**Left leg prosthesis for amputation at the hip**

**Who and why**
- Prosthetic clinics order it for people who have lost the whole leg at the hip.
- These wearers have no thigh to steer a leg with. They need to stand safely, walk and sit down.
- Volume: 100 a year, each made to the wearer's scan.

**Reference wearer**
- Mass 80 kg; pelvis about 360 mm wide.
- Hip axis 875 mm above the sole.
- Foot to match a 250 mm shoe.

**Targets**
- Loads: 1,050 N through the foot; 100 Nm at the hip and 80 Nm at the knee when straight.
- The knee must not fold when the heel lands.
- Sitting: hip bends at least 110°, knee at least 120°.
- Overall height at most 1,220 mm, to stay clear of the ribs.
- Mass at most 5 kg.
- Knee at most 65 mm wide, to pass under a cosmetic cover.
- The wearer can take in 20 mm of girth without tools.
- The fitter can tilt the alignment at least 6° either way at hip, knee and ankle, and tune the swing.
- No charging.

**Duty and environment**
- Three million steps, indoors and out, in sweat and rain.
- Surfaces against the skin wipe clean.
- Structural tests to ISO 10328 and ISO 15032.

**Must fit**
- The clinics' modular parts: 30 mm tube, and the standard four-sided pyramid held by M8 set screws.

**Cost**
- Factory cost below 3,000 dollars, without the clinic's fitting hours.

**Our shop**
- We print plastics, sew, weld, mill, turn, and cut and bend sheet.
- Castings, forgings, moulding, composite lay-ups, springs, gears, heat treatment and plating come from regular suppliers.

The designer's answer:

**What weight does to a leg without muscles**

The wearer can only tilt the pelvis, so body weight has to hold both joints straight. I draw the load line from the ground to the seat bone and place each joint on the side of it that weight pushes straight. At push-off the 1,050 N starts 116 mm ahead of the shin line and leans back 0.16 mm per mm of height.

**The hip goes in front**

A hip axis on the load line would be held by nothing and would need a hand lock. I put it 70 mm ahead of the shin line instead. The push-off line passes 92 mm behind it, measured square to the line: 1,050 N × 0.092 m = 97 Nm, close to the brief's 100 Nm, pressing the joint onto its extension stop.

The stop is a polyurethane buffer, 27 × 15 × 6 mm, 24 mm behind the axis. It takes 100 / 0.024 = 4.2 kN, or 10.7 MPa over 391 mm². Two wedges under it set the height of the stop with one screw.

The forward hip makes the thigh lean 14°. A standard pyramid tilts only 7.5°, so the lean is built into the lower tube receiver. All three pyramids then start centred.

**A knee that weight straightens**

A single pivot must lie behind the load line. To get 60 mm of lever at heel strike it would stand about 85 mm behind the shin line, well outside the knee. A braked knee avoids that, but safety would then hang on a wearing surface at every step.

Four bars give the lever without the bulk. The side links are 77 mm between pivots and the rear link 38 mm. Their lines meet 80 mm behind the shin line and 768 mm above the sole, 60 mm behind the heel-strike line: 1,050 N × 0.06 m = 63 Nm towards straight.

I estimate up to 3.3 kN on one bearing. Ball bearings that fit the joint's eyes, at most 23 mm across, won't carry that, so the pivots run in 10 mm needle bearings on case-hardened axles. The knee is 54 mm wide over its links and 57 mm over their screws.

**Swing without a motor**

The hip spring starts at 149 N. A tappet leaning 30° passes this on as 172 N, on a 9.9 mm lever: 1.7 Nm. It limits the stride, then goes over centre near 90°, so the leg stays folded for sitting.

The knee spring has a rate of 1.75 N/mm and is fitted 27 mm short, so it starts at 47 N. The linkage compresses it up to 28.5 mm more, to 97 N. Nearly every step uses almost all of that stroke, so the wire is shot peened and preset.

A slit phenolic bush on the upper front axle adds 0 to 1 Nm of friction, less than the spring overcomes as the knee comes straight. There is no damper, so the swing suits one walking pace best. Nothing electrical is fitted, so there are no cables.

**Steel under the bone, plastic round the pelvis**

The usual socket is a laminate on a plaster cast. One lay-up per wearer, bought in, works against the cost aim. I print the socket solid in PETG, straight from the scan.

Plastic shouldn't carry the weight, so a bent 8 mm steel plate runs from under the seat bone to the hip screws. The bone sits 54 mm behind the edge where the plate leaves its support: 57 Nm on a 40 × 8 mm section gives 133 MPa. Leaning sideways raises this, so the plate is hardened. A metal spacer in the wall lets the hip screws clamp metal only.

The plastic wall is 7.5 mm low on the leg side and 3.3 mm at the waist, where it must spring open. The two edges of the front opening are cut at a slant so that one rides over the other as the straps close.

**Thigh and shin**

Both tubes are 30 × 2.4 mm aluminium, sawn to length for each wearer: 115 and 323 mm here. Where the shin tube leaves the ankle receiver, the push-off line passes 95 mm ahead: 100 Nm / 1,331 mm³ = 75 MPa in bending.

**One leaf for a foot**

A spring-steel keel could be cut, rolled and milled in our shop, but it would weigh about 390 g and put the leg 0.8 kg over its limit. The keel is therefore a bought carbon lay-up of about 100 g. It costs more and saves 0.29 kg.

Carbon laid mostly lengthwise is about half as stiff as steel, so the leaf is a quarter thicker than a steel one would be: 1.25³ is about 2. It is 54 mm wide and tapers from 7.5 through 5.4 to 2.5 mm. With 1,050 N on its very tip, 167 mm ahead of the clamp, it sees 175 Nm / 506 mm³ = 346 MPa. Glass plies on both faces keep the carbon off the aluminium ankle block, and the cut edges and screw holes are sealed with epoxy. A foam cushion takes the heel's landing, and a soft shell gives the foot its shape.

**Making and buying**

- The hip and knee bodies and the thigh's two receivers are 7075 aluminium, turned or milled; the knee body is also anodised. At 100 a year no casting tool pays.
- Pyramids, ankle receiver and knee head are 420 stainless bar, bought tempered, so they are machined at full strength.
- The foot shell is moulded on a last between slides. It needs the one elaborate mould, because a thin skin with toes and inner ledges can't be milled.
- The keel is laid up on a milled form by a supplier, who ends plies along its length to taper it, then cuts and drills it.
- Straps and tabs are cut from coated fabric and folded hot.
- Bearings, disc springs, pins, screws, sock and hook tape are bought.

**Building and servicing**

The socket is built first: plate, backing plate, liner, pad, tongue and straps. Hip and knee are built next and joined by the thigh tube. The foot goes on last.

The knee's friction screw is reached from behind. The knee spring's plug is reached by taking the shin tube out of its clamp. The shell and then the sock pull off the keel, so the keel's screws can be checked. The keel's resin creeps and loses clamping force, so their torque must be set by test, starting from 12 Nm. The faces they clamp stay unpainted, because paint would creep too.

**Against the brief**

The model doesn't yet have the changes called for below: it has no knee brake, and still has the solid printed socket, the present steel fittings and the present finishes.

- 1,050 N, 100 Nm and 80 Nm: to be tested. The printed socket is weakest across its layers, and each one must be proof-loaded before it is worn.
- Knee safe at heel strike: to be tested when straight, missed when bent. Weight holds a straight knee with 63 Nm, and straightens one that lands up to 2.5° short; one bent further can fold. Before release, a brake that the wearer's weight closes must be added and tested to catch it; it adds mass and a lining that wears.
- Sitting: met as drawn, 130° at the hip and 135° at the knee where 110° and 120° are asked; to be checked again with the brake, which must let go once the wearer takes weight off the leg.
- Height: met, about 1,210 mm of the 1,220 mm allowed.
- Hip axis: met, 875 mm above the sole.
- Mass: missed. I estimate 5.5 kg without a cover, with the carbon keel. The solid print is the price of the cost aim. Before release, how to take the excess 0.5 kg and the brake's own mass out of the socket and the steel fittings has to be worked out, and both will cost more.
- Knee width: met as drawn, 57 mm against at most 65 mm; to be checked again with the brake, which may add 8 mm at most.
- Girth: drawn to take in 25 mm; to be tested on the wearer.
- Alignment: met, with 7.5° either way at each pyramid in one plane, for the 6° needed. Tilted in both planes at once, it gives nearly 5° in each, a slant of nearly 5° × √2 = 7°. The standard pyramid gives no more.
- Swing tuning: met; both springs and the friction adjust.
- No charging: met.
- Foot: met, about 247 mm long and 92 mm wide, for a 250 mm shoe.
- Modular parts: met, with 30 mm tube and standard pyramids.
- Wipe-clean skin surfaces: met by the coated liner; to be tested on the milled foam pad and the printed wall.
- Sweat and rain: to be tested. The ankle block and the keel's screws depend on the keel's glass plies and sealed holes, because bare wet carbon would corrode them. The hip's block and fork and the thigh's receivers are still bare 7075, and the springs and many screws are only blackened steel. Sweat attacks both, so before release the first must be anodised, and the springs and screws zinc-flake coated like the keel's screws. The needle bearings have no seals: either seals or a greasing interval must be settled too.
- Three million steps and the ISO tests: to be tested. The places to watch are the keel's screws and the plies round them, the needle bearings, which are held by their press fit, and the receivers' set screws, whose thread is no longer than the wall is thick.
- Cost: not costed. Suppliers' prices and our shop hours must be added up against the 3,000 dollars before release. The printed socket and the bought bearings serve it; the carbon keel adds to it, and so will the brake, a lighter socket and lighter fittings.

design.py (build123d, millimetres) builds the pieces and their assembly, and ends with product, the parts list, where each made piece names the folder of its shop programs. Its other words: bodies: what moves as one, the first standing still; joins: how the copies of a body hold; joints: a tree, each at 0 in the pose drawn; holds_by: the pair that keeps a setting, or hand, or load; stops: copies that meet at the end of a range; loops: pins that close a linkage; springs: their two ends; order: each copy with the way it comes from, and how far; show: about six seconds of the product at work; stands: false if it is held, hung or bolted down; mounted: what a wall, door or bench holds; in_place: wound, tied or threaded where it sits; carries: the load of its use; yearly: how many are made in a year; spec: the ratings, loads, sizes and flows of such a product; turn: leaves its place by turning. Part 1 of 3:

FILE: design.py
"""Modular left leg for a hip disarticulation: socket, sprung hip, four-bar knee, shin tube and leaf-spring foot."""

from bisect import bisect
from cmath import phase, rect
from functools import cache
from math import acos, asin, atan2, ceil, cos, degrees, exp, hypot, pi, radians, sin, sqrt, tan, tanh

from build123d import *


# ---------------------------------------------------------------- standard faces
TUBE_D, TUBE_WALL = 30, 2.4
CLAMP_BORE = TUBE_D + 0.1  # takes the 30 mm modular tube
EDGE = 0.5  # lead-in of bores and shafts
SLIT, SAW_D = 1.5, 63

# Standard male pyramid on its dome, measured from the dome's centre; a receiver tilts 7.5 deg on it in either plane, or nearly 5 in both
DOME_R, DOME_BASE = 22, 12
PYRAMID_W, PYRAMID_H, PYRAMID_SLOPE, PYRAMID_CORNERS, PYRAMID_ROOT = 16, 11, 14, 20, 3.2
DOME_RIM = sqrt(DOME_R**2 - DOME_BASE**2)
PYRAMID_FOOT = sqrt(DOME_R**2 - (PYRAMID_CORNERS / 2) ** 2)
PYRAMID_TOP = PYRAMID_FOOT + PYRAMID_H

# Standard pyramid receiver with four M8 set screws, measured from the same centre
CUP_BORE, CUP_RIM, CUP_RIM_D, CUP_D, CUP_WAIST, CUP_TOP, TUBE_SEAT = 27, 15, 36, 45, 30, 37, 35
SET_SCREW, SET_SCREW_LENGTH, SET_SCREW_DROP = 8, 14, 4
NECK_D, BAND_D, BAND_FROM, RECEIVER_END = 36, 38, 50, 69
SLEEVE_D, SLEEVE_END, RELIEF_D, RELIEF_Z = 33.5, 64, 3, 43

# Tube clamps: band, screw, screw's distance from the tube's axis, lug length, lug nose radius, reach of the saw toward the axis
RECEIVER_CLAMP = dict(band=BAND_D, screw=5, out=19.5, length=20, nose=5.5, saw=11, z=59.5)
HIP_CLAMP = dict(band=42, screw=6, out=21, length=22, nose=6, saw=8, z=-113)
KNEE_CLAMP = dict(band=44, screw=6, out=21.5, length=22, nose=6, saw=7, z=8.5)  # lug at the back
LUG_FILLET, LUG_LEAD = 4.5, 1.5
CLEARANCE = {4: 4.5, 5: 5.5, 6: 6.6, 8: 9}
CAP_HEAD = {5: 8.5, 6: 10, 8: 13}
SUNK_HEAD = {5: 11.2, 6: 13.44}
BUTTON_HEAD, BUTTON_HEIGHT = 9.5, 2.75  # M5
M8_WASHER_D, M8_WASHER_T = 16, 1.6
PIN_PRESS = 0.02  # holes for m6 dowels are reamed so much under size

# ---------------------------------------------------------------- alignment
ANKLE_Z, KNEE_BODY_Z = 60, 382
THIGH_TUBE = 115
THIGH_LEAN, LEANING_SEAT = 14, 38  # built into the lower receiver, so that all three pyramids start centred
HIP_TURN, PELVIS_TURN, PELVIS_LEAN = 5, 10, 6
HIP_FLEXION, KNEE_FLEXION = 130, 135

# ---------------------------------------------------------------- hip, measured from its axis with z up the barrel
BARREL_Y, BARREL_D, BARREL_TOP, BARREL_END, HIP_BAND_TOP = 8, 37, -41, -125, -100
FORK_W, FORK_GAP, EAR_R, FORK_ROOT, FORK_FRONT, FORK_BACK = 54, 32, 13, -27.5, -7, 35
FORK_BAR, FORK_SHOULDER, FORK_BLEND, FORK_EDGE = 70, -20, 40, 1
HIP_AXLE_D, HIP_AXLE_SCREW, HIP_AXLE_TAP = 10, 6, 12
HIP_AXLE_LENGTH = FORK_W - (SUNK_HEAD[HIP_AXLE_SCREW] - HIP_AXLE_D) - 1
EAR_HOLE, EAR_SINK = HIP_AXLE_D - 0.03, 14  # the axle is pressed through both ears; its screws seat in it alone, 0.3 clear of the ears
BUSH_D, BUSH_LENGTH, BUSH_FLANGE_D, BUSH_FLANGE = 12, 9, 18, 0.9
BUSH_PRESS, BUSH_BORE = 0.05, HIP_AXLE_D + 0.07  # the bore closes to its running size when the bush is pressed in
BLOCK_W, BOSS_R, BLOCK_TOP, BLOCK_CORNER, BLOCK_TAIL = 30, 15, 55, 5, 33
MOUNT_Y, MOUNT_ANGLE, BLOCK_SEAT = 21, 45, 13.5  # the mounting face, and the seat of the screws' washers
MOUNT_SCREW, MOUNT_SCREWS, MOUNT_SWING, SCREW_WELL = 8, (16, 44), 10, 17
INDEX_R, INDEX_D = 18.5, 1.6  # dots that the swing is read by
BLOCK_ANGLE = MOUNT_ANGLE - (THIGH_LEAN - PELVIS_LEAN)
CRANK, CRANK_ANGLE, CROSS_PIN_D, CROSS_PIN_LENGTH = 10.5, 80, 5, 28
TAPPET_W, TAPPET_LENGTH, TAPPET_EYE, TAPPET_GROOVE, TAPPET_SHANK = 10, 37, 4.7, 8, 5
TAPPET_KNOB, TAPPET_SLOT, TAPPET_WAY, TAPPET_CORNER = TAPPET_GROOVE / 2 - 0.05, TAPPET_W + 0.4, 12, 4.2
SPRING_BORE, BORE_TOP, STUB_SEAT = 22, -33, -88
PLUG_THREAD, PLUG_PITCH, PLUG_CORE = 26, 1.5, 24.5
SLIDER_HEAD, SLIDER_LENGTH, SLIDER_STEM, SLIDER_BORE = 10, 34, 12.5, 27
HIP_SPRING = dict(wire=3, outer=20, active_coils=9, free_length=62, fitted_length=54)
ROD_D, ROD_GUIDE, ROD_SPIGOT, ROD_COLLAR, ROD_COLLAR_D, ROD_THREAD, ROD_SLOT = 8, 42, 10, 3, 20, 17, 2
HOUSING_D, HOUSING_THREAD, HOUSING_FLANGE, HOUSING_LENGTH, HOUSING_FLOOR = 24.8, 9, 2, 24, 7
PIN_HOLE_D, PIN_HOLE_DEPTH, PIN_HOLE_SPAN = 3, 4, 19  # for a pin spanner
SHELF_Y, SHELF_Z, STOP_Y, STOP_LENGTH, STOP_W, STOP_CORNER, STOP_FLOOR = 14, -18, 24, 28, 16, 4.2, -30
WEDGE_ANGLE, WEDGE_MEAN, WEDGE_LENGTH, WEDGE_SCREW, WEDGE_SCREW_LENGTH = 14, 4.4, 22, 5, 12  # steep enough, greased, to follow the screw back
PAD_LENGTH, PAD_W, PAD_H, PAD_CORNER = 27, 15, 6, 4  # the buffer alone carries the stance: 10 MPa and about 2 deg at 100 Nm, where metal would meet at 5 deg
LOCK_SCREW, LOCK_SCREW_LENGTH, LOCK_Z, LOCK_SEAT_D, LOCK_SEAT = 4, 12, -25, 6, 1.5  # it locks the upper wedge, and keeps both in
WEDGE_SCREW_Z, WEDGE_TOP = STOP_FLOOR + 3.5, -BOSS_R - PAD_H
STUB_SHOULDER, STUB_LENGTH, STUB_FLOOR = 11, 33, 2

CROSS_PIN = (-CRANK * sin(radians(CRANK_ANGLE)), -CRANK * cos(radians(CRANK_ANGLE)))
TAPPET_LEAN = degrees(asin((BARREL_Y - CROSS_PIN[0]) / TAPPET_LENGTH))
SLIDER_Z = CROSS_PIN[1] - TAPPET_LENGTH * cos(radians(TAPPET_LEAN))
HIP_SPRING_Z = SLIDER_Z - SLIDER_HEAD - HIP_SPRING["fitted_length"]

# ---------------------------------------------------------------- knee, (y, z) from the foot of its body
UPPER_FRONT, LOWER_FRONT = (2, 201), (-28, 130)
# The links' lines meet 185 above the knee and 60 behind the line from heel to seat. The wearer's weight straightens a knee that lands
# up to 2.5 deg short, and up to 11 deg while the hip is off its stop
LOWER_REAR, REAR_LENGTH, REAR_LEAN = (24, 143), 38, 13
KNEE_W, KNEE_GAP, KNEE_EYE, KNEE_EDGE = 41, 21, 11.5, 0.8
BEARING_D, BEARING_W, AXLE_D = 14, 10, 10  # HK1010 needle bearings: each takes up to 3.3 kN, more than a ball bearing that fits would bear
BEARING_END, END_PLAY = 1.3, 0.3  # the rear ones are BK1010, whose closed ends shut their axles in
HEAD_SEAT, BODY_SEAT, JOURNAL = BEARING_D - 0.03, BEARING_D - 0.04, AXLE_D / 2 - 0.005  # reamed in steel, a firmer press in light metal, and h6
AXLE_SEAT = AXLE_D - 0.03  # the axles are pressed into their links
THRUST_D, THRUST_T, SIDE_PLAY = 18, 0.4, 0.1
AXLE_SCREW, AXLE_TAP = 5, 10
FRICTION_D, FRICTION_W, FRICTION_FLAT, SHOE_D, SHOE_T = 13.9, 20, 6.2, 14.3, 2
DISC_D, DISC_BORE, DISC_T, DISC_CONE, DISC_PAIRS = 14, 7.2, 0.8, 0.3, 4  # disc springs DIN 2093 A14, in nested pairs
DISC_SQUEEZE = 0.125  # of each pair, for 920 N
FRICTION_SCREW, FRICTION_PITCH, FRICTION_SCREW_LENGTH, FRICTION_KEY, FRICTION_TAP = 16, 1.5, 6, 5, 8
BODY_D, BODY_TOP_D, BODY_BAR, KNEE_BAND_TOP, BODY_STEP, BODY_FLARE, FLARE_ANGLE = 38, 42, 90, 17, 80, 106, 30
BODY_WEB, BODY_DECK, BODY_FILLET, BODY_SLOT_FLOOR = 23, 133, 6.5, 129.5
MARK_W, MARK_DEPTH = 2.5, 1.5
SHIN_SEAT, KNEE_THREAD, CUP_WAY = 36, 23, 24
HEAD_FRONT, HEAD_CORNER, HEAD_SLOT, HEAD_UNDERSIDE, HEAD_EYE = -19, 10, 21.5, 34, 10
LINK_EYE, LINK_THICK, LINK_CROWN, LINK_WINDOW, LINK_WINDOW_W = 10, 6, 1.5, 44, 8
LINK_SOCKET, LINK_SEAT, LINK_SEAT_D = 3.3, 4.8, 10  # from the inside: depth of the axle's socket, and the screw's seat
REAR_LINK_W, REAR_EYE, REAR_NOSE, ROD_PIN, ROD_PIN_D = 20, 8, 5, (-21, 14), 4
ROD_SLOT_W, ROD_SLOT_D, ROD_SLOT_OUT = 4.6, 32, 10.5
BUFFER_D, BUFFER_SEAT, BUFFER_H, BUFFER_SINK = 15, 14.5, 8, 4  # squeezed by 30%, it lets the rear link land on the head's chin
SHIM_D, SHIM_BORE, SHIM_T, SHIMS = 14, 8, 0.5, 2  # under the buffer: each one taken out straightens the knee by 0.3 deg
STOP_ARM, CHIN, CHIN_DEPTH, CHIN_W = 13, 11, 9, 20
PUSH_ROD_LENGTH, PUSH_ROD_D, PUSH_ROD_EYE, PUSH_ROD_BALL = 36, 4.4, 9, 8
CUP_Z, CUP_LENGTH, CUP_CHAMFER, CUP_MOUTH, CUP_SKIRT, CUP_POCKET = 145, 45, 2, 12, 16, 20.5
CUP_FLARE, CUP_FLARE_DEPTH = 18, 12  # clears the push rod with the rear link on the chin
KNEE_SPRING = dict(wire=1.8, outer=19, active_coils=12, free_length=90, fitted_length=63)
PLUG_LENGTH, PLUG_SPIGOT, PLUG_SPIGOT_D, LOCK_BORE = 8, 8, 13.5, 12

LINK_LENGTH = hypot(UPPER_FRONT[0] - LOWER_FRONT[0], UPPER_FRONT[1] - LOWER_FRONT[1])
LINK_LEAN = degrees(atan2(LOWER_FRONT[0] - UPPER_FRONT[0], UPPER_FRONT[1] - LOWER_FRONT[1]))
UPPER_REAR = (LOWER_REAR[0] + REAR_LENGTH * sin(radians(REAR_LEAN)), LOWER_REAR[1] + REAR_LENGTH * cos(radians(REAR_LEAN)))
HEAD_REAR = (UPPER_REAR[0] - UPPER_FRONT[0], UPPER_REAR[1] - UPPER_FRONT[1])
STOP_ANGLE = REAR_LEAN + degrees(atan2(-ROD_PIN[0], REAR_LENGTH - ROD_PIN[1]) - asin((REAR_EYE - REAR_NOSE) / hypot(ROD_PIN[0], REAR_LENGTH - ROD_PIN[1])))
STOP_FACE = REAR_EYE + BUFFER_H - BUFFER_SINK
ROD_EYE = tuple(Vector(LOWER_REAR) + Vector(ROD_PIN).rotate(Axis.Z, -REAR_LEAN))[:2]
ROD_LEAN = degrees(asin(ROD_EYE[0] / PUSH_ROD_LENGTH))
BALL_Z = ROD_EYE[1] - PUSH_ROD_LENGTH * cos(radians(ROD_LEAN))
DISC_PAIR = 2 * DISC_T + DISC_CONE - DISC_SQUEEZE
FRICTION_SCREW_Y = FRICTION_FLAT + SHOE_T + DISC_PAIRS * DISC_PAIR
KNEE_SPRING_Z = CUP_Z - CUP_LENGTH + CUP_SKIRT - KNEE_SPRING["fitted_length"]
LINK_INSIDE = KNEE_W / 2 + THRUST_T + SIDE_PLAY

# ---------------------------------------------------------------- foot, measured from the floor under the shin
SHELL_TOP, SHELL_WALL, ANKLE_OVAL = 68, 2.5, (-34, 38, -57, 55)
# Plan of the sole, from the little toe round the heel to the big toe
SOLE = [(49, -128), (48, -100), (46, -70), (44, -40), (43, -10), (40, 18), (32, 42), (18, 57), (2, 62), (-14, 57), (-27, 42), (-33, 18),
        (-35, -10), (-35, -40), (-38, -70), (-41, -100), (-43, -128), (-43, -150)]
TOE_LINE = [(-40, -168), (-33, -180), (-21, -185), (3, -183), (20, -177), (33, -168), (44, -156), (48, -143)]  # over the toes' tips
CLEFTS, CLEFT_W = (-7, 11, 26, 39), 5.5
# z, inset of the sole's edge, lift of the arch, run of the heel and of the instep toward the ankle, depth of the clefts
FOOT = [(0, 8, 16, 0, 0, 4), (2, 3.5, 11, 0, 0, 4), (5, 1, 6, 0, 0, 4), (10, 0, 2, 0, 0, 5), (15, 0, 0, 0, 0.03, 8), (19, 0, 0, 0.02, 0.11, 13),
        (22, 0, 0, 0.04, 0.22, 10), (25, 0, 0, 0.07, 0.34, 2), (30, 0, 0, 0.15, 0.49, 0), (38, 0, 0, 0.33, 0.65, 0), (50, 0, 0, 0.65, 0.82, 0),
        (60, 0, 0, 0.88, 0.93, 0), (SHELL_TOP, 0, 0, 1, 1, 0)]
CAP = [(0, 0.6), (2, 0.8), (4, 2), (6, 5), (7, 9)]  # height, inset
CAP_HOLE, CAP_SPIGOT, CAP_WALL = 50, 5, 2
LIP_W, LIP_H, CAP_PLAY, CAP_BARB = 1.2, 2, 0.25, 0.8  # the cap snaps under a lip in the shell's mouth
COLLAR_D, COLLAR_H, COLLAR_BORE, COLLAR_DIP = 71, 27, 47, 6
SOCK_T = 0.8
KEEL_W, KEEL_HEEL, KEEL_SLOPE, KEEL_R, KEEL_TOE, KEEL_TIP, KEEL_CORNER = 54, 118, 13, 200, 50, -158, 14
KEEL_T, KEEL_BALL_T, KEEL_TIP_T, KEEL_CLAMP = 7.5, 5.4, 2.5, 44  # carbon: a quarter thicker than steel of the same stiffness
KEEL_SCREW, KEEL_SCREWS, KEEL_TAP = 6, [(0, 15), (-12, 25), (12, 25)], 13  # across, and along from the heel end
ANKLE_BLOCK_W, ANKLE_BLOCK_TOP, ANKLE_BLOCK_FROM, ANKLE_BLOCK_TO, ANKLE_CORNER = 40, 67, 6, 76, 16
ANKLE_WINDOW, ANKLE_WINDOW_D = (-33, 47), 24  # lightens the block
ADAPTER_SPIGOT_D, ADAPTER_SPIGOT, ADAPTER_BOLT, ADAPTER_TAP, ADAPTER_WELL, ADAPTER_GRIP = 18, 9, 8, 12, 17.5, 17.5
DOWEL_D, DOWEL_LENGTH, DOWEL_OUT = 4, 8, 14
CUSHION_HEEL, CUSHION_FRONT, CUSHION_SIDES, CUSHION_CORNER, CUSHION_BEVEL = (2.5, 27, 29.5), -45, (-20, 35), 10, 3
POCKET_TO, POCKET_PLAY, HEEL_LOCK = -110, 0.1, 3  # the shell's pocket for the keel's toe, and its ledge over the keel's heel
KEEL_FLOOR = SHELL_WALL + SOCK_T
KEEL_BEND = (KEEL_TIP + KEEL_TOE + KEEL_R * sin(radians(KEEL_SLOPE)), KEEL_FLOOR + KEEL_R * (1 - cos(radians(KEEL_SLOPE))))
KEEL_END = (KEEL_BEND[0] + KEEL_HEEL * cos(radians(KEEL_SLOPE)), KEEL_BEND[1] + KEEL_HEEL * sin(radians(KEEL_SLOPE)))

# ---------------------------------------------------------------- socket, measured from the hip's axis
SOCKET_WALL, SEAT_Z, MOUNT_WALL = 5, -18, 5
BOWL_WALL, BOWL_TOP, BOWL_ANGLE = 7.5, (160, 230), 12  # the leg side, which carries the side moment; its middle lies so far behind outboard
BELT_WALL = 3.3  # at the waist and on the sound side the wall is thin, and springs open
# z, sound side, leg side, front, back, fullness of the front on the leg side
PELVIS = [(SEAT_Z, -160, 29, 51, 130, 3.4), (-13, -180, 38, 42, 149, 3.4), (-1, -220, 48, 29, 171, 3.2), (20, -270, 61, 8, 190, 3),
          (50, -299, 72, -14, 199, 3), (80, -297, 71, -23, 203, 3), (115, -292, 65, -27, 203, 2.8), (155, -287, 58, -29, 199, 2.6),
          (190, -298, 54, -29, 192, 2.5), (225, -310, 49, -29, 185, 2.5), (255, -319, 39, -29, 181, 2.5), (278, -325, 32, -29, 180, 2.5),
          (303, -331, 36, -30, 182, 2.5), (350, -339, 36, -32, 189, 2.5)]
LEVELS = (SEAT_Z, -16, -12, -7, -2, 3, 9, 17, 27, 40, 54, 68, 83, 99, 116, 135, 155, 177, 200, 223, 246, 268, 290, 315, 345)
BELLY_FULL, BACK_FULL = 2.8, 2.5
BOSS_FLAT, BOSS_RUN, BOSS_CROWN = (22, 56), (52, 74), 22  # the hip's boss, across and up: flat so far, and runs out over so much more
SWELL, SWELL_Z, SWELL_ANGLE = 2, 125, 320  # the wall is thicker still where the boss runs out
RIM_Z, RIM_SLOPES = 300, (0.26, 0.14)
FRONT_ARCH = [(-335, 68), (-286, 73), (-250, 80), (-208, 94), (-163, 109), (-123, 109), (-85, 89), (-63, 52), (-66, 14), (-83, -22), (-95, -45)]
BACK_ARCH = [(-335, 44), (-286, 50), (-255, 70), (-215, 102), (-165, 120), (-118, 113), (-76, 89), (-60, 56), (-77, 17), (-88, -22), (-97, -45)]
OPENING, OPENING_GAP, FLAP_Z, FLAP_CORNER = [(-79, 70), (-83, 126), (-90, 186), (-98, 246), (-102, 290)], 8, 116, 14  # the flap's edge, and the gap with its scarf
# Both edges are scarfed: the flap rides up the leg side and laps over it, so the straps take in 25 mm of girth
SCARF_ANGLE, SCARF_GAP, SCARF_LAND, SCARF_LEVELS = 25, 5, 0.9, range(65, 315, 20)
TONGUE_T, TONGUE_FROM, TONGUE_TO, TONGUE_BOTTOM, TONGUE_PROUD = 2, -205, -66, 80, 3
LINER_T, LINER_FROM, LINER_TOP, LINER_LEAN = 3, -73, 100, 12  # its inboard edge leans with the socket's
GLUE = 0.15
MOUNT_CLEAR = 1  # the hip block stands on its spacer, so far off the wall
LINER_DEPTH, LINER_LEVELS = SOCKET_WALL + GLUE, range(0, LINER_TOP + 40, 8)
SEAT_PAD = [(-68, 37, 15), (39, 55, 18), (39, 144, 48), (-68, 158, 25)]  # corners and their radii
SEAT_PAD_H, SEAT_PAD_BEVEL, SEAT_PAD_EDGE = 19, 9, 6
ISCHIUM, DISH_R, DISH_DEPTH = (-28, 86), 80, 7
VENT, VENT_D = (33, 116), 3
PLATE_T, PLATE_W, PLATE_R, PLATE_SEAT, PLATE_TOP, PLATE_CORNER = 8, 40, 12, 72, 57, 8
WING_X, WING_FROM, WING_CORNER, BED_PLAY = -55, 18, 12, 0.4  # the seat arm reaches inboard under the ischium
SPACER_W, SPACER_FROM, SPACER_TO, SPACER_CORNER, SPACER_END_PLAY = 26, -24, 52, 5, 0.4  # the window's sloping ends need more room than its sides
BACKING_T, SEAT_SCREW, SEAT_SCREWS = 4, 5, [(x, back) for x in (-44, -17.5, 9) for back in (29, 61)]  # across, and back from the bend
PLATE_Z = SEAT_Z + SOCKET_WALL
PLATE_Y = (MOUNT_Y + MOUNT_WALL - PLATE_Z * sin(radians(MOUNT_ANGLE))) / cos(radians(MOUNT_ANGLE))

# ---------------------------------------------------------------- straps, measured from the loop's bar
STRAP_W, STRAP_T, STRAP_GAP, STRAP_FLAT, STRAP_R, STRAP_TILT = 48, 1.5, 3, 60, 330, 10
STRAPS = {"upper": ((-82, -32.5, 221), 209, 1.3), "lower": ((-75, -32.5, 156), 196, 0.7)}  # place of the bar, length of the tail, turn
TIP_LENGTH, TIP_R, THUMB_FROM, THUMB_D, ANCHOR_SHORT, RIVET_FROM, RIVET_SPAN = 17, 6, 21, 22, 36, 48, 24
SEAM_W, SEAM_DEPTH, SEAM_INSET, PATCH, PANEL_FROM, FOLD_SEAM, DIMPLE_D = 0.9, 0.25, 5.5, (20, 72), 80, (5, 15), 6
TAPE_W, TAPE_FROM, TAPE_TO, RIVET_D, RIVET_GRIP, RIVET_ROOM = 38, 9, 130, 4, 4, 9
LOOP_WIRE, LOOP_SPAN, LOOP_BAR, TAB_TURN = 3, 8.5, STRAP_W - 2, 11
TAB_LENGTH, TAB_SCREW_AT, TAB_CORNER, TAB_CLOSE = 43, 23, 14, 30
WASHER_D, WASHER_H, WASHER_RIM, WASHER_FLAT, TAB_SCREW = 21, 2.5, 0.9, 9, 4
POST_D, POST_LENGTH, POST_FLANGE, POST_FLANGE_D, POST_SEAT, STUD_D, STUD_H = 6, 6.5, 1.2, 12, 4.5, 15, 5.2
LAYER = (STRAP_GAP + STRAP_T) / 2


# ================================================================ sketch helpers
def outline(points, plane=Plane.XY):
    """A face through (x, y) corners; (x, y, r) is reached by an arc, which turns left if r is positive."""
    with BuildSketch(plane) as sketch:
        with BuildLine():
            for a, b in zip(points, points[1:] + points[:1]):
                if len(b) > 2:
                    RadiusArc(a[:2], b[:2], -b[2])
                elif hypot(b[0] - a[0], b[1] - a[1]) > 1e-6:
                    Line(a[:2], b[:2])
        make_face()
    return sketch.sketch.face()


def belt(*wheels):
    """Corners of a belt laid anticlockwise round circles (x, y, r); r = 0 is a sharp corner, a negative r a hollow one."""
    spans = []
    for (x0, y0, r0), (x1, y1, r1) in zip(wheels, wheels[1:] + wheels[:1]):
        way = atan2(y1 - y0, x1 - x0) - asin((r1 - r0) / hypot(x1 - x0, y1 - y0))
        spans.append((way, (x0 + r0 * sin(way), y0 - r0 * cos(way)), (x1 + r1 * sin(way), y1 - r1 * cos(way))))
    points = []
    for (x, y, r), (before, _, arrive), (after, leave, _) in zip(wheels, spans[-1:] + spans, spans):
        points.append(arrive)
        if r:
            turn = (after - before) % (2 * pi) - (2 * pi if r < 0 else 0)
            if abs(turn) > 3:
                points.append((x + r * sin(before + turn / 2), y - r * cos(before + turn / 2), r))
            points.append((*leave, r))
    return points


def rounded(*corners):
    """Corners of an anticlockwise polygon in which each (x, y, r) is filleted."""
    wheels = []
    for a, b, c in zip(corners[-1:] + corners, corners, corners[1:] + corners[:1]):
        here, r = complex(*b[:2]), b[2] if len(b) > 2 else 0
        arrive = here - complex(*a[:2])
        turn = phase((complex(*c[:2]) - here) / arrive)
        r = r if turn > 0 else -r
        centre = here + rect(r / cos(turn / 2), phase(arrive) + turn / 2 + pi / 2)
        wheels.append((centre.real, centre.imag, r))
    return belt(*wheels)


def strip(start, heading, steps, thickness):
    """Edge view of a bent strip. Its middle runs from start by steps: a length, or (radius, degrees to the left)."""
    here, way = complex(*start), radians(heading)
    stations = [(here, way, None)]
    for step in steps:
        if isinstance(step, tuple):
            r, turn = step[0] if step[1] > 0 else -step[0], radians(step[1]) / 2
            for _ in range(2):
                here, way = here + rect(2 * r * sin(turn / 2), way + turn / 2), way + turn
                stations.append((here, way, r))
        else:
            here += rect(step, way)
            stations.append((here, way, None))
    side = lambda p, w, off: (p.real - off * sin(w), p.imag + off * cos(w))
    half = thickness / 2
    right = [(*side(p, w, -half), *([r + half] if r else [])) for p, w, r in stations]
    left = [(*side(p, w, half), *([half - r] if r else [])) for (p, w, _), (_, _, r) in zip(stations, stations[1:] + [(0, 0, None)])]
    return right + left[::-1]


def turned(point, angle, about=(0, 0)):
    p = complex(*point) * rect(1, radians(angle)) + complex(*about)
    return p.real, p.imag


def between(rows, x):
    """The row at x, on curves that pass through the given rows and never overshoot them."""
    k = min(max(bisect([r[0] for r in rows], x) - 1, 0), len(rows) - 2)
    rate = lambda i, c: (rows[i + 1][c] - rows[i][c]) / (rows[i + 1][0] - rows[i][0])

    def slope(i, c):
        p, q = rate(max(i - 1, 0), c), rate(min(i, len(rows) - 2), c)
        return 2 * p * q / (p + q) if p * q > 0 else 0

    h = rows[k + 1][0] - rows[k][0]
    t = (x - rows[k][0]) / h
    return [(1 + 2 * t) * (1 - t) ** 2 * rows[k][c] + t * (1 - t) ** 2 * h * slope(k, c) + t * t * (3 - 2 * t) * rows[k + 1][c] + t * t * (t - 1) * h * slope(k + 1, c)
            for c in range(1, len(rows[0]))]


def fade(x, full, gone):
    t = min(max((x - gone) / (full - gone), 0), 1)
    return t * t * (3 - 2 * t)


def oval(x0, x1, y0, y1, fullness, angle):
    c, s = cos(angle), sin(angle)
    k = (abs(c) ** fullness + abs(s) ** fullness) ** (-1 / fullness)
    return (x0 + x1) / 2 + (x1 - x0) / 2 * k * c, (y0 + y1) / 2 + (y1 - y0) / 2 * k * s


def ring(points, z, parameters=None):
    """A level section through the points."""
    return Face(Wire([Edge.make_spline([Vector(x, y, z) for x, y in points], periodic=True, parameters=parameters or list(range(len(points) + 1)))]))


def inset(points, by):
    """Anticlockwise points moved inward."""
    ways = [phase(complex(*c) - complex(*a)) for a, c in zip(points[-1:] + points, points[1:] + points[:1])]
    return [(x - by * sin(w), y + by * cos(w)) for (x, y), w in zip(points, ways)]


def facing(origin, way):
    return Location(Plane(origin, z_dir=way))


# ================================================================ features, cut in or added to the piece being built
def bore(place, d, depth, point=False):
    """A hole along -z of the place, with a flat floor or a drill's point."""
    tip = d / 2 / tan(radians(59)) if point else 0
    revolve(place * outline([(0, 0), (0, -depth - tip), (d / 2, -depth), (d / 2, 0)], Plane.XZ), Axis(place), mode=Mode.SUBTRACT)


def tapped(place, d, pitch, depth):
    """A blind thread, drilled three pitches deeper."""
    bore(place, d, depth)
    bore(place, d - pitch, depth + 3 * pitch, point=True)


def countersink(place, d, above=0):
    revolve(place * outline([(0, above), (0, -d / 2), (d / 2 + above, above)], Plane.XZ), Axis(place), mode=Mode.SUBTRACT)


def slab(points, width, edge, mode=Mode.ADD):
    """A side view, extruded to its width and bevelled on both sides."""
    with BuildPart() as blank:
        extrude(outline(points, Plane.YZ), amount=width / 2, both=True)
        chamfer([e for f in blank.faces().filter_by(Axis.X) for e in f.edges()], edge)
    add(blank.part, mode=mode)


def sides(y, z, half):
    """The two places where a cross axis leaves a piece, looking outward."""
    return [facing((way * half, y, z), (way, 0, 0)) for way in (-1, 1)]


DOME = [(DOME_RIM, DOME_BASE), (PYRAMID_CORNERS / 2, PYRAMID_FOOT, DOME_R), (PYRAMID_CORNERS / 2, PYRAMID_TOP - EDGE), (PYRAMID_CORNERS / 2 - EDGE, PYRAMID_TOP), (0, PYRAMID_TOP)]


PYRAMID_FLANK = rounded((PYRAMID_W / 2, PYRAMID_TOP), (PYRAMID_W / 2 - PYRAMID_H * tan(radians(PYRAMID_SLOPE)), PYRAMID_FOOT, PYRAMID_ROOT),
                        (PYRAMID_CORNERS / 2 + 1, PYRAMID_FOOT), (PYRAMID_CORNERS / 2 + 1, PYRAMID_TOP))


def pyramid_faces():
    for angle in range(0, 360, 90):
        extrude(Rot(0, 0, angle) * outline(PYRAMID_FLANK, Plane.XZ), amount=PYRAMID_W, both=True, mode=Mode.SUBTRACT)


def lug_profile(clamp):
    """The collar that is turned on a clamp's band and milled away to leave the lug."""
    r, z, nose, out = clamp["band"] / 2, clamp["z"], clamp["nose"], clamp["out"] + LUG_LEAD
    return [(r, z - nose), (out, z - nose), (out + nose, z, nose), (out, z + nose, nose), (r, z + nose)]


def lug_plan(clamp):
    """The band with its lug toward -y."""
    r, half, far = clamp["band"] / 2, clamp["length"] / 2, clamp["out"] + LUG_LEAD + clamp["nose"] + 1
    x = half + LUG_FILLET
    y = -sqrt((r + LUG_FILLET) ** 2 - x**2)
    k = r / (r + LUG_FILLET)
    return [(-half, -far), (half, -far), (half, y), (k * x, k * y, -LUG_FILLET), (0, r, r), (-k * x, k * y, r), (-half, y, -LUG_FILLET)]


def clamp_lug(clamp, place):
    low, high = clamp["z"] - clamp["nose"], clamp["z"] + clamp["nose"]
    with BuildPart() as lug:
        revolve(outline([(CLAMP_BORE / 2 + 1, low), *lug_profile(clamp), (CLAMP_BORE / 2 + 1, high)], Plane.XZ), Axis.Z)
        extrude(outline(lug_plan(clamp), Plane.XY.offset(clamp["z"])), amount=clamp["nose"] + 1, both=True, mode=Mode.INTERSECT)
    add(place * lug.part)


def clamp_seat(clamp, side=1):
    """Where the clamp screw's head bears."""
    return facing((side * clamp["length"] / 2, -clamp["out"], clamp["z"]), (side, 0, 0))


def saw_centre(clamp):
    return 0, -clamp["saw"] - SAW_D / 2, clamp["z"]


def clamp_cuts(clamp, place, side=1):
    """Spot face, clearance hole, thread and slit."""
    seat, length = place * clamp_seat(clamp, side), clamp["length"]
    bore(seat * Pos(0, 0, length), CAP_HEAD[clamp["screw"]] + 1, length)
    bore(seat, CLEARANCE[clamp["screw"]], length / 2)
    bore(seat, clamp["screw"], 2 * length)
    with Locations(place * facing(saw_centre(clamp), (1, 0, 0))):
        Cylinder(SAW_D / 2, SLIT, mode=Mode.SUBTRACT)


# ================================================================ receivers, tubes and pyramids
SEAT_IN, SEAT_OUT = (CUP_BORE / 2, sqrt(DOME_R**2 - (CUP_BORE / 2) ** 2)), (sqrt(DOME_R**2 - CUP_RIM**2), CUP_RIM)
CUP_OUTSIDE = [(CUP_RIM_D / 2, CUP_RIM), (CUP_D / 2, CUP_WAIST - EDGE), (CUP_D / 2, CUP_WAIST + EDGE)]
RECEIVER_OUTSIDE = [*CUP_OUTSIDE, (NECK_D / 2, CUP_TOP), (NECK_D / 2, BAND_FROM), (BAND_D / 2, BAND_FROM + 1), (BAND_D / 2, RECEIVER_END - 1), (BAND_D / 2 - 1, RECEIVER_END)]
ANKLE_OUTSIDE = [*CUP_OUTSIDE, (SLEEVE_D / 2, CUP_TOP), (SLEEVE_D / 2, SLEEVE_END - EDGE), (SLEEVE_D / 2 - EDGE, SLEEVE_END)]


def cup_inside(end):
    return [(CLAMP_BORE / 2 + EDGE, end), (CLAMP_BORE / 2, end - EDGE), (CLAMP_BORE / 2, TUBE_SEAT), (CUP_BORE / 2, TUBE_SEAT), SEAT_IN, (*SEAT_OUT, -DOME_R)]


def set_screw_axes():
    """The four set screws of a receiver, each from the face of an upright pyramid outward."""
    slope = radians(PYRAMID_SLOPE)
    tip = facing((PYRAMID_W / 2 - SET_SCREW_DROP * tan(slope), 0, PYRAMID_TOP - SET_SCREW_DROP), (cos(slope), 0, -sin(slope)))
    return [Rot(0, 0, angle) * tip for angle in range(0, 360, 90)]


def set_screw_holes(cup=Location()):
    for axis in set_screw_axes():
        bore(cup * axis * Pos(0, 0, CUP_D / 2), SET_SCREW, CUP_D / 2)


RELIEF = facing((0, -NECK_D / 2, RELIEF_Z), (0, -1, 0))  # the hole that ends a receiver's slit


def receiver_clamp(side):
    clamp_lug(RECEIVER_CLAMP, Location())
    clamp_cuts(RECEIVER_CLAMP, Location(), side)
    bore(RELIEF, RELIEF_D, NECK_D / 2)


LEANING_CUP = Pos(0, 0, TUBE_SEAT) * Rot(-THIGH_LEAN, 0, 0) * Pos(0, 0, -LEANING_SEAT)
SHOULDER_FOOT = (CUP_D - NECK_D / 2, 2 * (CUP_WAIST + EDGE) - CUP_TOP)


def make_lower_receiver():
    """An angled tube clamp: it stands square on the knee's pyramid, and leans the thigh forward. Its origin is on the tube's axis."""
    top = LEANING_SEAT + CUP_D / 4
    with BuildPart() as part:
        revolve(LEANING_CUP * outline([(0, CUP_RIM), *CUP_OUTSIDE[:2], (CUP_D / 2, top), (0, top)], Plane.XZ), Axis(LEANING_CUP))
        revolve(outline([(0, 0), (SHOULDER_FOOT[0], 0), SHOULDER_FOOT, (NECK_D / 2, CUP_TOP), (0, CUP_TOP)], Plane.XZ), Axis.Z, mode=Mode.INTERSECT)
        revolve(outline([(0, CUP_TOP), *RECEIVER_OUTSIDE[3:], (0, RECEIVER_END)], Plane.XZ), Axis.Z)
        inside = cup_inside(RECEIVER_END)
        revolve(outline([(0, RECEIVER_END), *inside[:3], (0, TUBE_SEAT)], Plane.XZ), Axis.Z, mode=Mode.SUBTRACT)
        revolve(LEANING_CUP * outline([(0, LEANING_SEAT + 4), (CUP_BORE / 2, LEANING_SEAT + 4), *inside[4:], (0, CUP_RIM)], Plane.XZ), Axis(LEANING_CUP), mode=Mode.SUBTRACT)
        receiver_clamp(1)
        set_screw_holes(LEANING_CUP)
    return part.part


def make_upper_receiver():
    """Straight, and of the other hand: it hangs upside down, with its screw's head outboard as well."""
    with BuildPart() as part:
        revolve(outline(RECEIVER_OUTSIDE + cup_inside(RECEIVER_END), Plane.XZ), Axis.Z)
        receiver_clamp(-1)
        set_screw_holes()
    return part.part


def make_ankle_receiver():
    with BuildPart() as part:
        revolve(outline(ANKLE_OUTSIDE + cup_inside(SLEEVE_END), Plane.XZ), Axis.Z)
        set_screw_holes()
    return part.part


SHIN_TUBE = KNEE_BODY_Z + SHIN_SEAT - ANKLE_Z - TUBE_SEAT


def tube(outer, wall, length):
    with BuildPart() as part:
        with BuildSketch():
            Circle(outer / 2)
            Circle(outer / 2 - wall, mode=Mode.SUBTRACT)
        extrude(amount=length)
    return part.part


def make_thigh_tube():
    return tube(TUBE_D, TUBE_WALL, THIGH_TUBE)


def make_shin_tube():
    return tube(TUBE_D, TUBE_WALL, SHIN_TUBE)


STUB_END = STUB_SHOULDER - STUB_LENGTH
STUB_SHANK = [(TUBE_D / 2 - EDGE, STUB_END), (TUBE_D / 2, STUB_END + EDGE), (TUBE_D / 2, STUB_SHOULDER), (DOME_RIM, STUB_SHOULDER)]
STUB_BORE = [(0, STUB_SHOULDER - STUB_FLOOR), (TUBE_D / 2 - TUBE_WALL, STUB_SHOULDER - STUB_FLOOR), (TUBE_D / 2 - TUBE_WALL, STUB_END + EDGE), (TUBE_D / 2 - TUBE_WALL + EDGE, STUB_END)]


def make_pyramid_stub():
    """A pyramid on a length of 30 mm tube; the hip's spring pack reaches into its bore."""
    with BuildPart() as part:
        revolve(outline(STUB_BORE + STUB_SHANK + DOME, Plane.XZ), Axis.Z)
        pyramid_faces()
    return part.part


ADAPTER_BASE = ANKLE_BLOCK_TOP - ANKLE_Z
ADAPTER_END = ADAPTER_BASE - ADAPTER_SPIGOT
SPIGOT_R = ADAPTER_SPIGOT_D / 2 - 0.02
ADAPTER_FOOT = [(SPIGOT_R - EDGE, ADAPTER_END), (SPIGOT_R, ADAPTER_END + EDGE), (SPIGOT_R, ADAPTER_BASE), (DOME_RIM, ADAPTER_BASE)]


def make_foot_pyramid():
    with BuildPart() as part:
        revolve(outline([(0, ADAPTER_END), *ADAPTER_FOOT, *DOME], Plane.XZ), Axis.Z)
        pyramid_faces()
        tapped(facing((0, 0, ADAPTER_END), (0, 0, -1)), ADAPTER_BOLT, 1.25, ADAPTER_TAP)
        bore(facing((0, -DOWEL_OUT, ADAPTER_BASE), (0, 0, -1)), DOWEL_D + 0.1, DOWEL_LENGTH / 2 + EDGE, point=True)
    return part.part


# ================================================================ hip
def on_block(point, flexion=0):
    """A point of the fork's side view, as the block sees it."""
    return turned(point, -BLOCK_ANGLE - flexion)


BLOCK_PIN = on_block(CROSS_PIN)
TAIL = on_block((BLOCK_TAIL, -BOSS_R))
LAND = [on_block(point, HIP_FLEXION) for point in ((FORK_FRONT, FORK_ROOT - 4), (FORK_FRONT + 4.5, FORK_ROOT + EDGE))]  # the flexion stop
CHEEK_END = MOUNT_SCREWS[1] - M8_WASHER_D / 2 - 2
BLOCK_SIDE = belt((0, 0, BOSS_R), (*TAIL, 0), (MOUNT_Y, TAIL[1] + (MOUNT_Y - TAIL[0]) / tan(radians(BLOCK_ANGLE)), 0), (MOUNT_Y, BLOCK_TOP, 0),
                  (BLOCK_SEAT, BLOCK_TOP, 0), (BLOCK_SEAT - 4.5, CHEEK_END + 2.5, -4.5), (*LAND[0], 0), (*LAND[1], -4.5))
BLOCK_FRONT = rounded((-BLOCK_W / 2, -BLOCK_TOP), (BLOCK_W / 2, -BLOCK_TOP), (BLOCK_W / 2, BLOCK_TOP, BLOCK_CORNER), (-BLOCK_W / 2, BLOCK_TOP, BLOCK_CORNER))
WELL = belt((0, MOUNT_SCREWS[0], SCREW_WELL / 2), (0, MOUNT_SCREWS[1], SCREW_WELL / 2))
INDEX_DOTS = [turned((0, INDEX_R), k * MOUNT_SWING, (0, MOUNT_SCREWS[0])) for k in (-1, 0, 1)]


def swing_slot():
    """The upper screw's slot, curved about the lower screw, for setting the hip's angle."""
    r, half = MOUNT_SCREWS[1] - MOUNT_SCREWS[0], CLEARANCE[MOUNT_SCREW] / 2
    at = lambda radius, way, along=0: turned((along, radius), way * MOUNT_SWING, (0, MOUNT_SCREWS[0]))
    return [at(r + half, -1), (*at(r + half, 1), r + half), (*at(r, 1, -half), half), (*at(r - half, 1), half),
            (*at(r - half, -1), half - r), (*at(r, -1, half), half), (*at(r + half, -1), half)]


def make_hip_block():
    with BuildPart() as part:
        slab(BLOCK_SIDE, BLOCK_W, EDGE)
        extrude(outline(BLOCK_FRONT, Plane.XZ), amount=BLOCK_TOP, both=True, mode=Mode.INTERSECT)
        with Locations((0, -BOSS_R, 0)):
            Box(TAPPET_SLOT, 2 * BOSS_R, 4 * BOSS_R, mode=Mode.SUBTRACT)
        extrude(outline(WELL, Plane.XZ.offset(-BLOCK_SEAT)), amount=2 * BOSS_R, dir=(0, -1, 0), mode=Mode.SUBTRACT)
        extrude(outline(swing_slot(), Plane.XZ), amount=MOUNT_Y, dir=(0, 1, 0), mode=Mode.SUBTRACT)
        bore(facing((0, 0, MOUNT_SCREWS[0]), (0, -1, 0)), CLEARANCE[MOUNT_SCREW], MOUNT_Y)
        bore(sides(0, 0, BLOCK_W / 2)[1], BUSH_D, BLOCK_W)
        bore(sides(*BLOCK_PIN, BLOCK_W / 2)[1], CROSS_PIN_D - PIN_PRESS, BLOCK_W)
        for x, z in INDEX_DOTS:
            countersink(facing((x, BLOCK_SEAT, z), (0, -1, 0)), INDEX_D)
        for place in sides(0, 0, BLOCK_W / 2):
            countersink(place, BUSH_D + 2 * EDGE)
    return part.part


def stop_plan(length, play=0.1):
    x, y = length / 2 - STOP_CORNER, STOP_W / 2 - STOP_CORNER
    return belt(*[(*centre, STOP_CORNER - play) for centre in ((-x, -y), (x, -y), (x, y), (-x, y))])


FORK_AXIS = Pos(0, BARREL_Y, 0)
FORK_LUG = FORK_AXIS * Rot(0, 0, 90)
HIP_BAND = HIP_CLAMP["band"] / 2
FORK_OUTSIDE = [(HIP_BAND - 2, BARREL_END), (HIP_BAND, BARREL_END + 3), (HIP_BAND, HIP_BAND_TOP - 3), (BARREL_D / 2, HIP_BAND_TOP), (BARREL_D / 2, BARREL_TOP),
                (FORK_BAR / 2 - EDGE, FORK_SHOULDER, FORK_BLEND), (FORK_BAR / 2 - EDGE, EAR_R)]
FORK_THREAD_END = STUB_SEAT + HOUSING_THREAD + 1
FORK_INSIDE = [(0, BORE_TOP), (SPRING_BORE / 2, BORE_TOP), (SPRING_BORE / 2, FORK_THREAD_END + 4), (PLUG_CORE / 2, FORK_THREAD_END + 3), (PLUG_CORE / 2, FORK_THREAD_END),
               (PLUG_THREAD / 2, FORK_THREAD_END), (PLUG_THREAD / 2, STUB_SEAT), (CLAMP_BORE / 2, STUB_SEAT), (CLAMP_BORE / 2, BARREL_END + EDGE), (CLAMP_BORE / 2 + EDGE, BARREL_END)]

FORK_SIDE = belt((0, 0, EAR_R), (FORK_FRONT, FORK_ROOT + 3, 0), (FORK_FRONT - BODY_FILLET, BARREL_TOP + 4, -BODY_FILLET), (BARREL_Y - HIP_BAND, BARREL_TOP - 3, 0),
                 (BARREL_Y - HIP_BAND, BARREL_TOP - 12, 0), (FORK_BACK, BARREL_TOP - 12, 0), (FORK_BACK - 5, SHELF_Z, 5))
STOP_POCKET = [(x, y + STOP_Y, *r) for x, y, *r in stop_plan(STOP_LENGTH, 0)]
FORK_FLOOR = rounded((-FORK_GAP / 2, -BARREL_D), (FORK_GAP / 2, -BARREL_D), (FORK_GAP / 2, SHELF_Y, TAPPET_CORNER), (-FORK_GAP / 2, SHELF_Y, TAPPET_CORNER))
NOTCH_FLOOR, HATCH_FRONT, HATCH_BACK = BORE_TOP + 1.5, -1, SHELF_Y - 0.2


def tappet_way(front):
    half = TAPPET_WAY / 2
    return rounded((-half, front, TAPPET_CORNER), (half, front, TAPPET_CORNER), (half, HATCH_BACK, TAPPET_CORNER), (-half, HATCH_BACK, TAPPET_CORNER))


def make_hip_fork():
    with BuildPart() as part:
        revolve(FORK_AXIS * outline([(0, BARREL_TOP - 8), (BARREL_D / 2, BARREL_TOP - 8), *FORK_OUTSIDE[4:], (0, EAR_R)], Plane.XZ), Axis(FORK_AXIS))
        slab(FORK_SIDE, FORK_W, FORK_EDGE, Mode.INTERSECT)
        revolve(FORK_AXIS * outline([(0, BARREL_END), *FORK_OUTSIDE[:4], (BARREL_D / 2, BARREL_TOP - 8), (0, BARREL_TOP - 8)], Plane.XZ), Axis(FORK_AXIS))
        clamp_lug(HIP_CLAMP, FORK_LUG)
        revolve(FORK_AXIS * outline([*FORK_INSIDE, (0, BARREL_END)], Plane.XZ), Axis(FORK_AXIS), mode=Mode.SUBTRACT)
        clamp_cuts(HIP_CLAMP, FORK_LUG, -1)
        # Gap for the block, with a shelf behind for the extension stop
        with Locations((0, 0, SHELF_Z)):
            Box(FORK_GAP, FORK_BAR, FORK_BAR, align=(Align.CENTER, Align.CENTER, Align.MIN), mode=Mode.SUBTRACT)
        extrude(outline(FORK_FLOOR, Plane.XY.offset(FORK_ROOT)), amount=-FORK_ROOT, mode=Mode.SUBTRACT)
        extrude(outline(STOP_POCKET, Plane.XY.offset(STOP_FLOOR)), amount=-STOP_FLOOR, mode=Mode.SUBTRACT)
        bore(sides(STOP_Y, WEDGE_SCREW_Z, FORK_W / 2)[1], WEDGE_SCREW, FORK_W / 2)
        bore(sides(STOP_Y, LOCK_Z, FORK_W / 2)[0], LOCK_SCREW, FORK_W / 2)
        # Notch and hatch for the tappet
        extrude(outline(tappet_way(-BARREL_D), Plane.XY.offset(NOTCH_FLOOR)), amount=-NOTCH_FLOOR, mode=Mode.SUBTRACT)
        extrude(outline(tappet_way(HATCH_FRONT), Plane.XY.offset(BORE_TOP)), amount=-BORE_TOP, mode=Mode.SUBTRACT)
        bore(sides(0, 0, FORK_W / 2)[1], EAR_HOLE, FORK_W)
        for place in sides(0, 0, FORK_W / 2):
            countersink(place, EAR_SINK)
    return part.part


def shaft(d, length):
    """Half section of a plain shaft about z = 0."""
    return [(d / 2 - 0.3, -length / 2), (d / 2, 0.3 - length / 2), (d / 2, length / 2 - 0.3), (d / 2 - 0.3, length / 2)]


def axle(profile, screw, pitch, depth, sink):
    with BuildPart() as part:
        end = profile[-1][1]
        revolve(outline([(0, -end), *profile, (0, end)], Plane.XZ), Axis.Z)
        for way in (-1, 1):
            tapped(facing((0, 0, way * end), (0, 0, way)), screw, pitch, depth)
            countersink(facing((0, 0, way * end), (0, 0, way)), sink)
    return part.part


HIP_AXLE, HIP_AXLE_SINK = shaft(HIP_AXLE_D, HIP_AXLE_LENGTH), HIP_AXLE_D - 1


def make_hip_axle():
    return axle(HIP_AXLE, HIP_AXLE_SCREW, 1, HIP_AXLE_TAP, HIP_AXLE_SINK)


BUSH_R = (BUSH_D + BUSH_PRESS) / 2
BUSH = [(BUSH_R - 0.3, -BUSH_LENGTH), (BUSH_R, 0.5 - BUSH_LENGTH), (BUSH_R, 0), (BUSH_FLANGE_D / 2, 0), (BUSH_FLANGE_D / 2, BUSH_FLANGE)]


def make_hip_bush():
    with BuildPart() as part:
        revolve(outline([(BUSH_BORE / 2, -BUSH_LENGTH), *BUSH, (BUSH_BORE / 2, BUSH_FLANGE)], Plane.XZ), Axis.Z)
    return part.part


def tappet_side():
    """Eye, shank and knob, joined by fillets."""
    half, fillet_r = TAPPET_SHANK / 2, 3.5
    x = half + fillet_r
    below = -sqrt((TAPPET_EYE + fillet_r) ** 2 - x**2) - 0.2
    above = sqrt((TAPPET_KNOB + fillet_r) ** 2 - x**2) + 0.2 - TAPPET_LENGTH
    return belt((0, 0, TAPPET_EYE), (-x, below, -fillet_r), (-x, above, -fillet_r), (0, -TAPPET_LENGTH, TAPPET_KNOB), (x, above, -fillet_r), (x, below, -fillet_r))


TAPPET_HOLE = CROSS_PIN_D + 0.03


def make_tappet():
    with BuildPart() as part:
        extrude(outline(tappet_side(), Plane.YZ), amount=TAPPET_W / 2, both=True)
        bore(sides(0, 0, TAPPET_W / 2)[1], TAPPET_HOLE, TAPPET_W)
    return part.part


SLIDER_R = SPRING_BORE / 2 - 0.04
SLIDER = [(SLIDER_STEM / 2 - 1, -SLIDER_LENGTH), (SLIDER_STEM / 2, 1 - SLIDER_LENGTH), (SLIDER_STEM / 2, -SLIDER_HEAD), (SLIDER_R - EDGE, -SLIDER_HEAD),
          (SLIDER_R, EDGE - SLIDER_HEAD), (SLIDER_R, -EDGE), (SLIDER_R - EDGE, 0)]
SLIDER_HOLE = ROD_D + 0.3


def make_spring_sleeve():
    """Slides on the rod and in the barrel; the tappet's knob lies in the groove across its head."""
    with BuildPart() as part:
        revolve(outline([(0, -SLIDER_LENGTH), *SLIDER, (0, 0)], Plane.XZ), Axis.Z)
        bore(facing((0, 0, -SLIDER_LENGTH), (0, 0, -1)), SLIDER_HOLE, SLIDER_BORE)
        bore(sides(0, 0, SPRING_BORE / 2)[1], TAPPET_GROOVE, SPRING_BORE)
    return part.part


SPRING_ROD = [(ROD_D / 2 - 0.8, -ROD_COLLAR - ROD_THREAD), (ROD_D / 2, 0.8 - ROD_COLLAR - ROD_THREAD), (ROD_D / 2, -ROD_COLLAR - 2), (ROD_D / 2 - 0.9, -ROD_COLLAR - 2),
              (ROD_D / 2 - 0.9, -ROD_COLLAR), (ROD_COLLAR_D / 2, -ROD_COLLAR), (ROD_COLLAR_D / 2, 0), (SLIDER_STEM / 2, 0), (SLIDER_STEM / 2, ROD_SPIGOT), (ROD_D / 2, ROD_SPIGOT + 2),
              (ROD_D / 2, ROD_GUIDE - 2), (ROD_D / 2 - 1, ROD_GUIDE - 1)]


def make_spring_rod():
    """Screwed up through the housing's floor, it sets the spring's preload: from 3 lower to 2 higher than drawn."""
    end = SPRING_ROD[0][1]
    with BuildPart() as part:
        revolve(outline([(0, end), *SPRING_ROD, (0, SPRING_ROD[-1][1])], Plane.XZ), Axis.Z)
        with Locations((0, 0, end)):
            Box(ROD_D + 1, SLIT, 2 * ROD_SLOT, mode=Mode.SUBTRACT)
    return part.part


HOUSING_OUTSIDE = [(HOUSING_D / 2 - EDGE, -HOUSING_LENGTH), (HOUSING_D / 2, EDGE - HOUSING_LENGTH), (HOUSING_D / 2, -HOUSING_FLANGE), (TUBE_D / 2 - 0.3, -HOUSING_FLANGE),
                   (TUBE_D / 2 - 0.3, 0), (PLUG_CORE / 2 - 0.25, 0), (PLUG_CORE / 2 - 0.25, 2.65), (PLUG_THREAD / 2, 2.65), (PLUG_THREAD / 2, HOUSING_THREAD - 1), (PLUG_THREAD / 2 - 1, HOUSING_THREAD)]


def pin_holes(z):
    return [facing((way * PIN_HOLE_SPAN / 2, 0, z), (0, 0, -1)) for way in (-1, 1)]


def make_spring_housing():
    with BuildPart() as part:
        revolve(outline([(0, -HOUSING_LENGTH), *HOUSING_OUTSIDE, (0, HOUSING_THREAD)], Plane.XZ), Axis.Z)
        bore(Pos(0, 0, HOUSING_THREAD), SPRING_BORE, HOUSING_THREAD + HOUSING_LENGTH - HOUSING_FLOOR)
        bore(Location(), ROD_D, HOUSING_LENGTH)
        for place in pin_holes(-HOUSING_LENGTH):
            bore(place, PIN_HOLE_D, PIN_HOLE_DEPTH, point=True)
    return part.part


def wedge(length, mean):
    """Flat below, rising toward +x."""
    extrude(outline(stop_plan(length)), amount=2 * mean)
    split(bisect_by=Plane(Pos(0, 0, mean) * Rot(0, -WEDGE_ANGLE, 0)), keep=Keep.BOTTOM)


def make_lower_wedge():
    with BuildPart() as part:
        wedge(WEDGE_LENGTH, WEDGE_MEAN)
    return part.part


UPPER_MEAN = WEDGE_TOP - STOP_FLOOR - WEDGE_MEAN
LOCK_FLAT = facing((STOP_LENGTH / 2, 0, WEDGE_TOP - LOCK_Z), (1, 0, 0))


def make_upper_wedge():
    """It lies upside down, under the buffer."""
    with BuildPart() as part:
        wedge(STOP_LENGTH, UPPER_MEAN)
        bore(LOCK_FLAT, LOCK_SEAT_D, LOCK_SEAT)
    return part.part


def make_hip_buffer():
    """Polyurethane of 95 Shore A; half of it stands in the fork's pocket, with room to swell."""
    with BuildPart() as part:
        with BuildSketch():
            RectangleRounded(PAD_LENGTH, PAD_W, PAD_CORNER)
        extrude(amount=PAD_H)
    return part.part


def make_hip_spring():
    return tube(HIP_SPRING["outer"], HIP_SPRING["wire"], HIP_SPRING["fitted_length"])


# ================================================================ knee
def rear_link_turn(flexion):
    """How far the rear link turns on the head for a flexion of the knee."""
    head = complex(*HEAD_REAR) * rect(1, radians(-flexion))
    base = complex(*LOWER_REAR) - head - complex(*LOWER_FRONT)
    opening = acos((LINK_LENGTH**2 + abs(base) ** 2 - REAR_LENGTH**2) / (2 * LINK_LENGTH * abs(base)))
    link = complex(*LOWER_FRONT) + rect(LINK_LENGTH, phase(base) + opening) + head - complex(*LOWER_REAR)
    return flexion + degrees(phase(link)) - 90 + REAR_LEAN


KNEE_RANGE = rear_link_turn(KNEE_FLEXION)


def on_stop(out, along):
    """A point of the head's side view, out from its rear pivot square to the extension stop, and down along it."""
    return turned((-out, -along), -STOP_ANGLE, HEAD_REAR)


def stop_place(out):
    """On the buffer's axis, looking at the rear link."""
    return facing((0, *on_stop(out, STOP_ARM)), (0, *turned((1, 0), -STOP_ANGLE)))


def on_brake(back):
    """On the friction screw's axis, so far behind the upper front axle."""
    return facing((0, back, 0), (0, 1, 0))


def head_side(chin=False):
    """The back of the cheeks meets the body's ears at full flexion. The chin, between them, holds the buffer."""
    end, front = STOP_ARM + CHIN, STOP_FACE + CHIN_DEPTH
    way = radians(KNEE_RANGE - REAR_LEAN - 90) + asin((HEAD_EYE + KNEE_EYE) / REAR_LENGTH)
    back = HEAD_REAR[0] + (HEAD_EYE + (DOME_BASE - HEAD_REAR[1]) * cos(way)) / sin(way)
    under = lambda y, r: (y, HEAD_REAR[1] + (HEAD_REAR[0] - y) * tan(radians(HEAD_UNDERSIDE)) - (HEAD_EYE - r) / cos(radians(HEAD_UNDERSIDE)), r)
    jaw = [under(-5, -4.5), (*on_stop(front - 3, end - 3), 3), (*on_stop(STOP_FACE, end - 2), 2)]
    return belt((*HEAD_REAR, HEAD_EYE), (back, DOME_BASE, 0), (HEAD_FRONT, DOME_BASE, 0), under(HEAD_FRONT + 4, 4), *jaw * chin)


HEAD_PLAN = rounded((-KNEE_W / 2, HEAD_FRONT, HEAD_CORNER), (KNEE_W / 2, HEAD_FRONT, HEAD_CORNER), (KNEE_W / 2, 2 * HEAD_REAR[0]), (-KNEE_W / 2, 2 * HEAD_REAR[0]))


def bearing_seats(d, *pivots):
    for pivot in pivots:
        bore(sides(*pivot, KNEE_W / 2)[1], d, KNEE_W)
        for place in sides(*pivot, KNEE_W / 2):
            countersink(place, BEARING_D + 0.6)


def make_knee_head():
    """Steel, in one with its pyramid. The friction screw is reached from behind, between the cheeks."""
    ridge = (STOP_FACE + (HEAD_SLOT - HEAD_REAR[0]) * cos(radians(STOP_ANGLE))) / sin(radians(STOP_ANGLE)) + HEAD_REAR[1]
    with BuildPart() as part:
        slab(head_side(), KNEE_W, KNEE_EDGE)
        extrude(outline(head_side(chin=True), Plane.YZ), amount=CHIN_W / 2, both=True)
        extrude(outline(HEAD_PLAN), amount=KNEE_W, both=True, mode=Mode.INTERSECT)
        revolve(outline([(0, DOME_BASE), *DOME], Plane.XZ), Axis.Z)
        pyramid_faces()
        slot = [on_stop(STOP_FACE, KNEE_W), (2 * KNEE_W, -2 * KNEE_W), (2 * KNEE_W, KNEE_W), (HEAD_SLOT, KNEE_W), (HEAD_SLOT, ridge)]
        extrude(outline(slot, Plane.YZ), amount=KNEE_GAP / 2, both=True, mode=Mode.SUBTRACT)
        bearing_seats(HEAD_SEAT, (0, 0), HEAD_REAR)
        bore(stop_place(STOP_FACE), BUFFER_SEAT, BUFFER_SINK + SHIMS * SHIM_T)
        bore(on_brake(HEAD_SLOT), FRICTION_SCREW, FRICTION_TAP)
        bore(on_brake(HEAD_SLOT), FRICTION_SCREW - FRICTION_PITCH, HEAD_SLOT - AXLE_D / 2, point=True)
    return part.part


FRICTION_BORE = AXLE_D + 0.03


def make_friction_bush():
    """Slit, between the needle bearings of the upper front axle; the shoe on its flat presses it onto the axle and keeps it from turning."""
    with BuildPart() as part:
        with BuildSketch():
            Circle(FRICTION_D / 2)
            Circle(FRICTION_BORE / 2, mode=Mode.SUBTRACT)
            Rectangle(FRICTION_D, SLIT, align=(Align.MIN, Align.CENTER), mode=Mode.SUBTRACT)
            with Locations((0, FRICTION_FLAT)):
                Rectangle(FRICTION_D, FRICTION_D, align=(Align.CENTER, Align.MIN), mode=Mode.SUBTRACT)
        extrude(amount=FRICTION_W / 2, both=True)
    return part.part


SHOE = shaft(SHOE_D, SHOE_T)
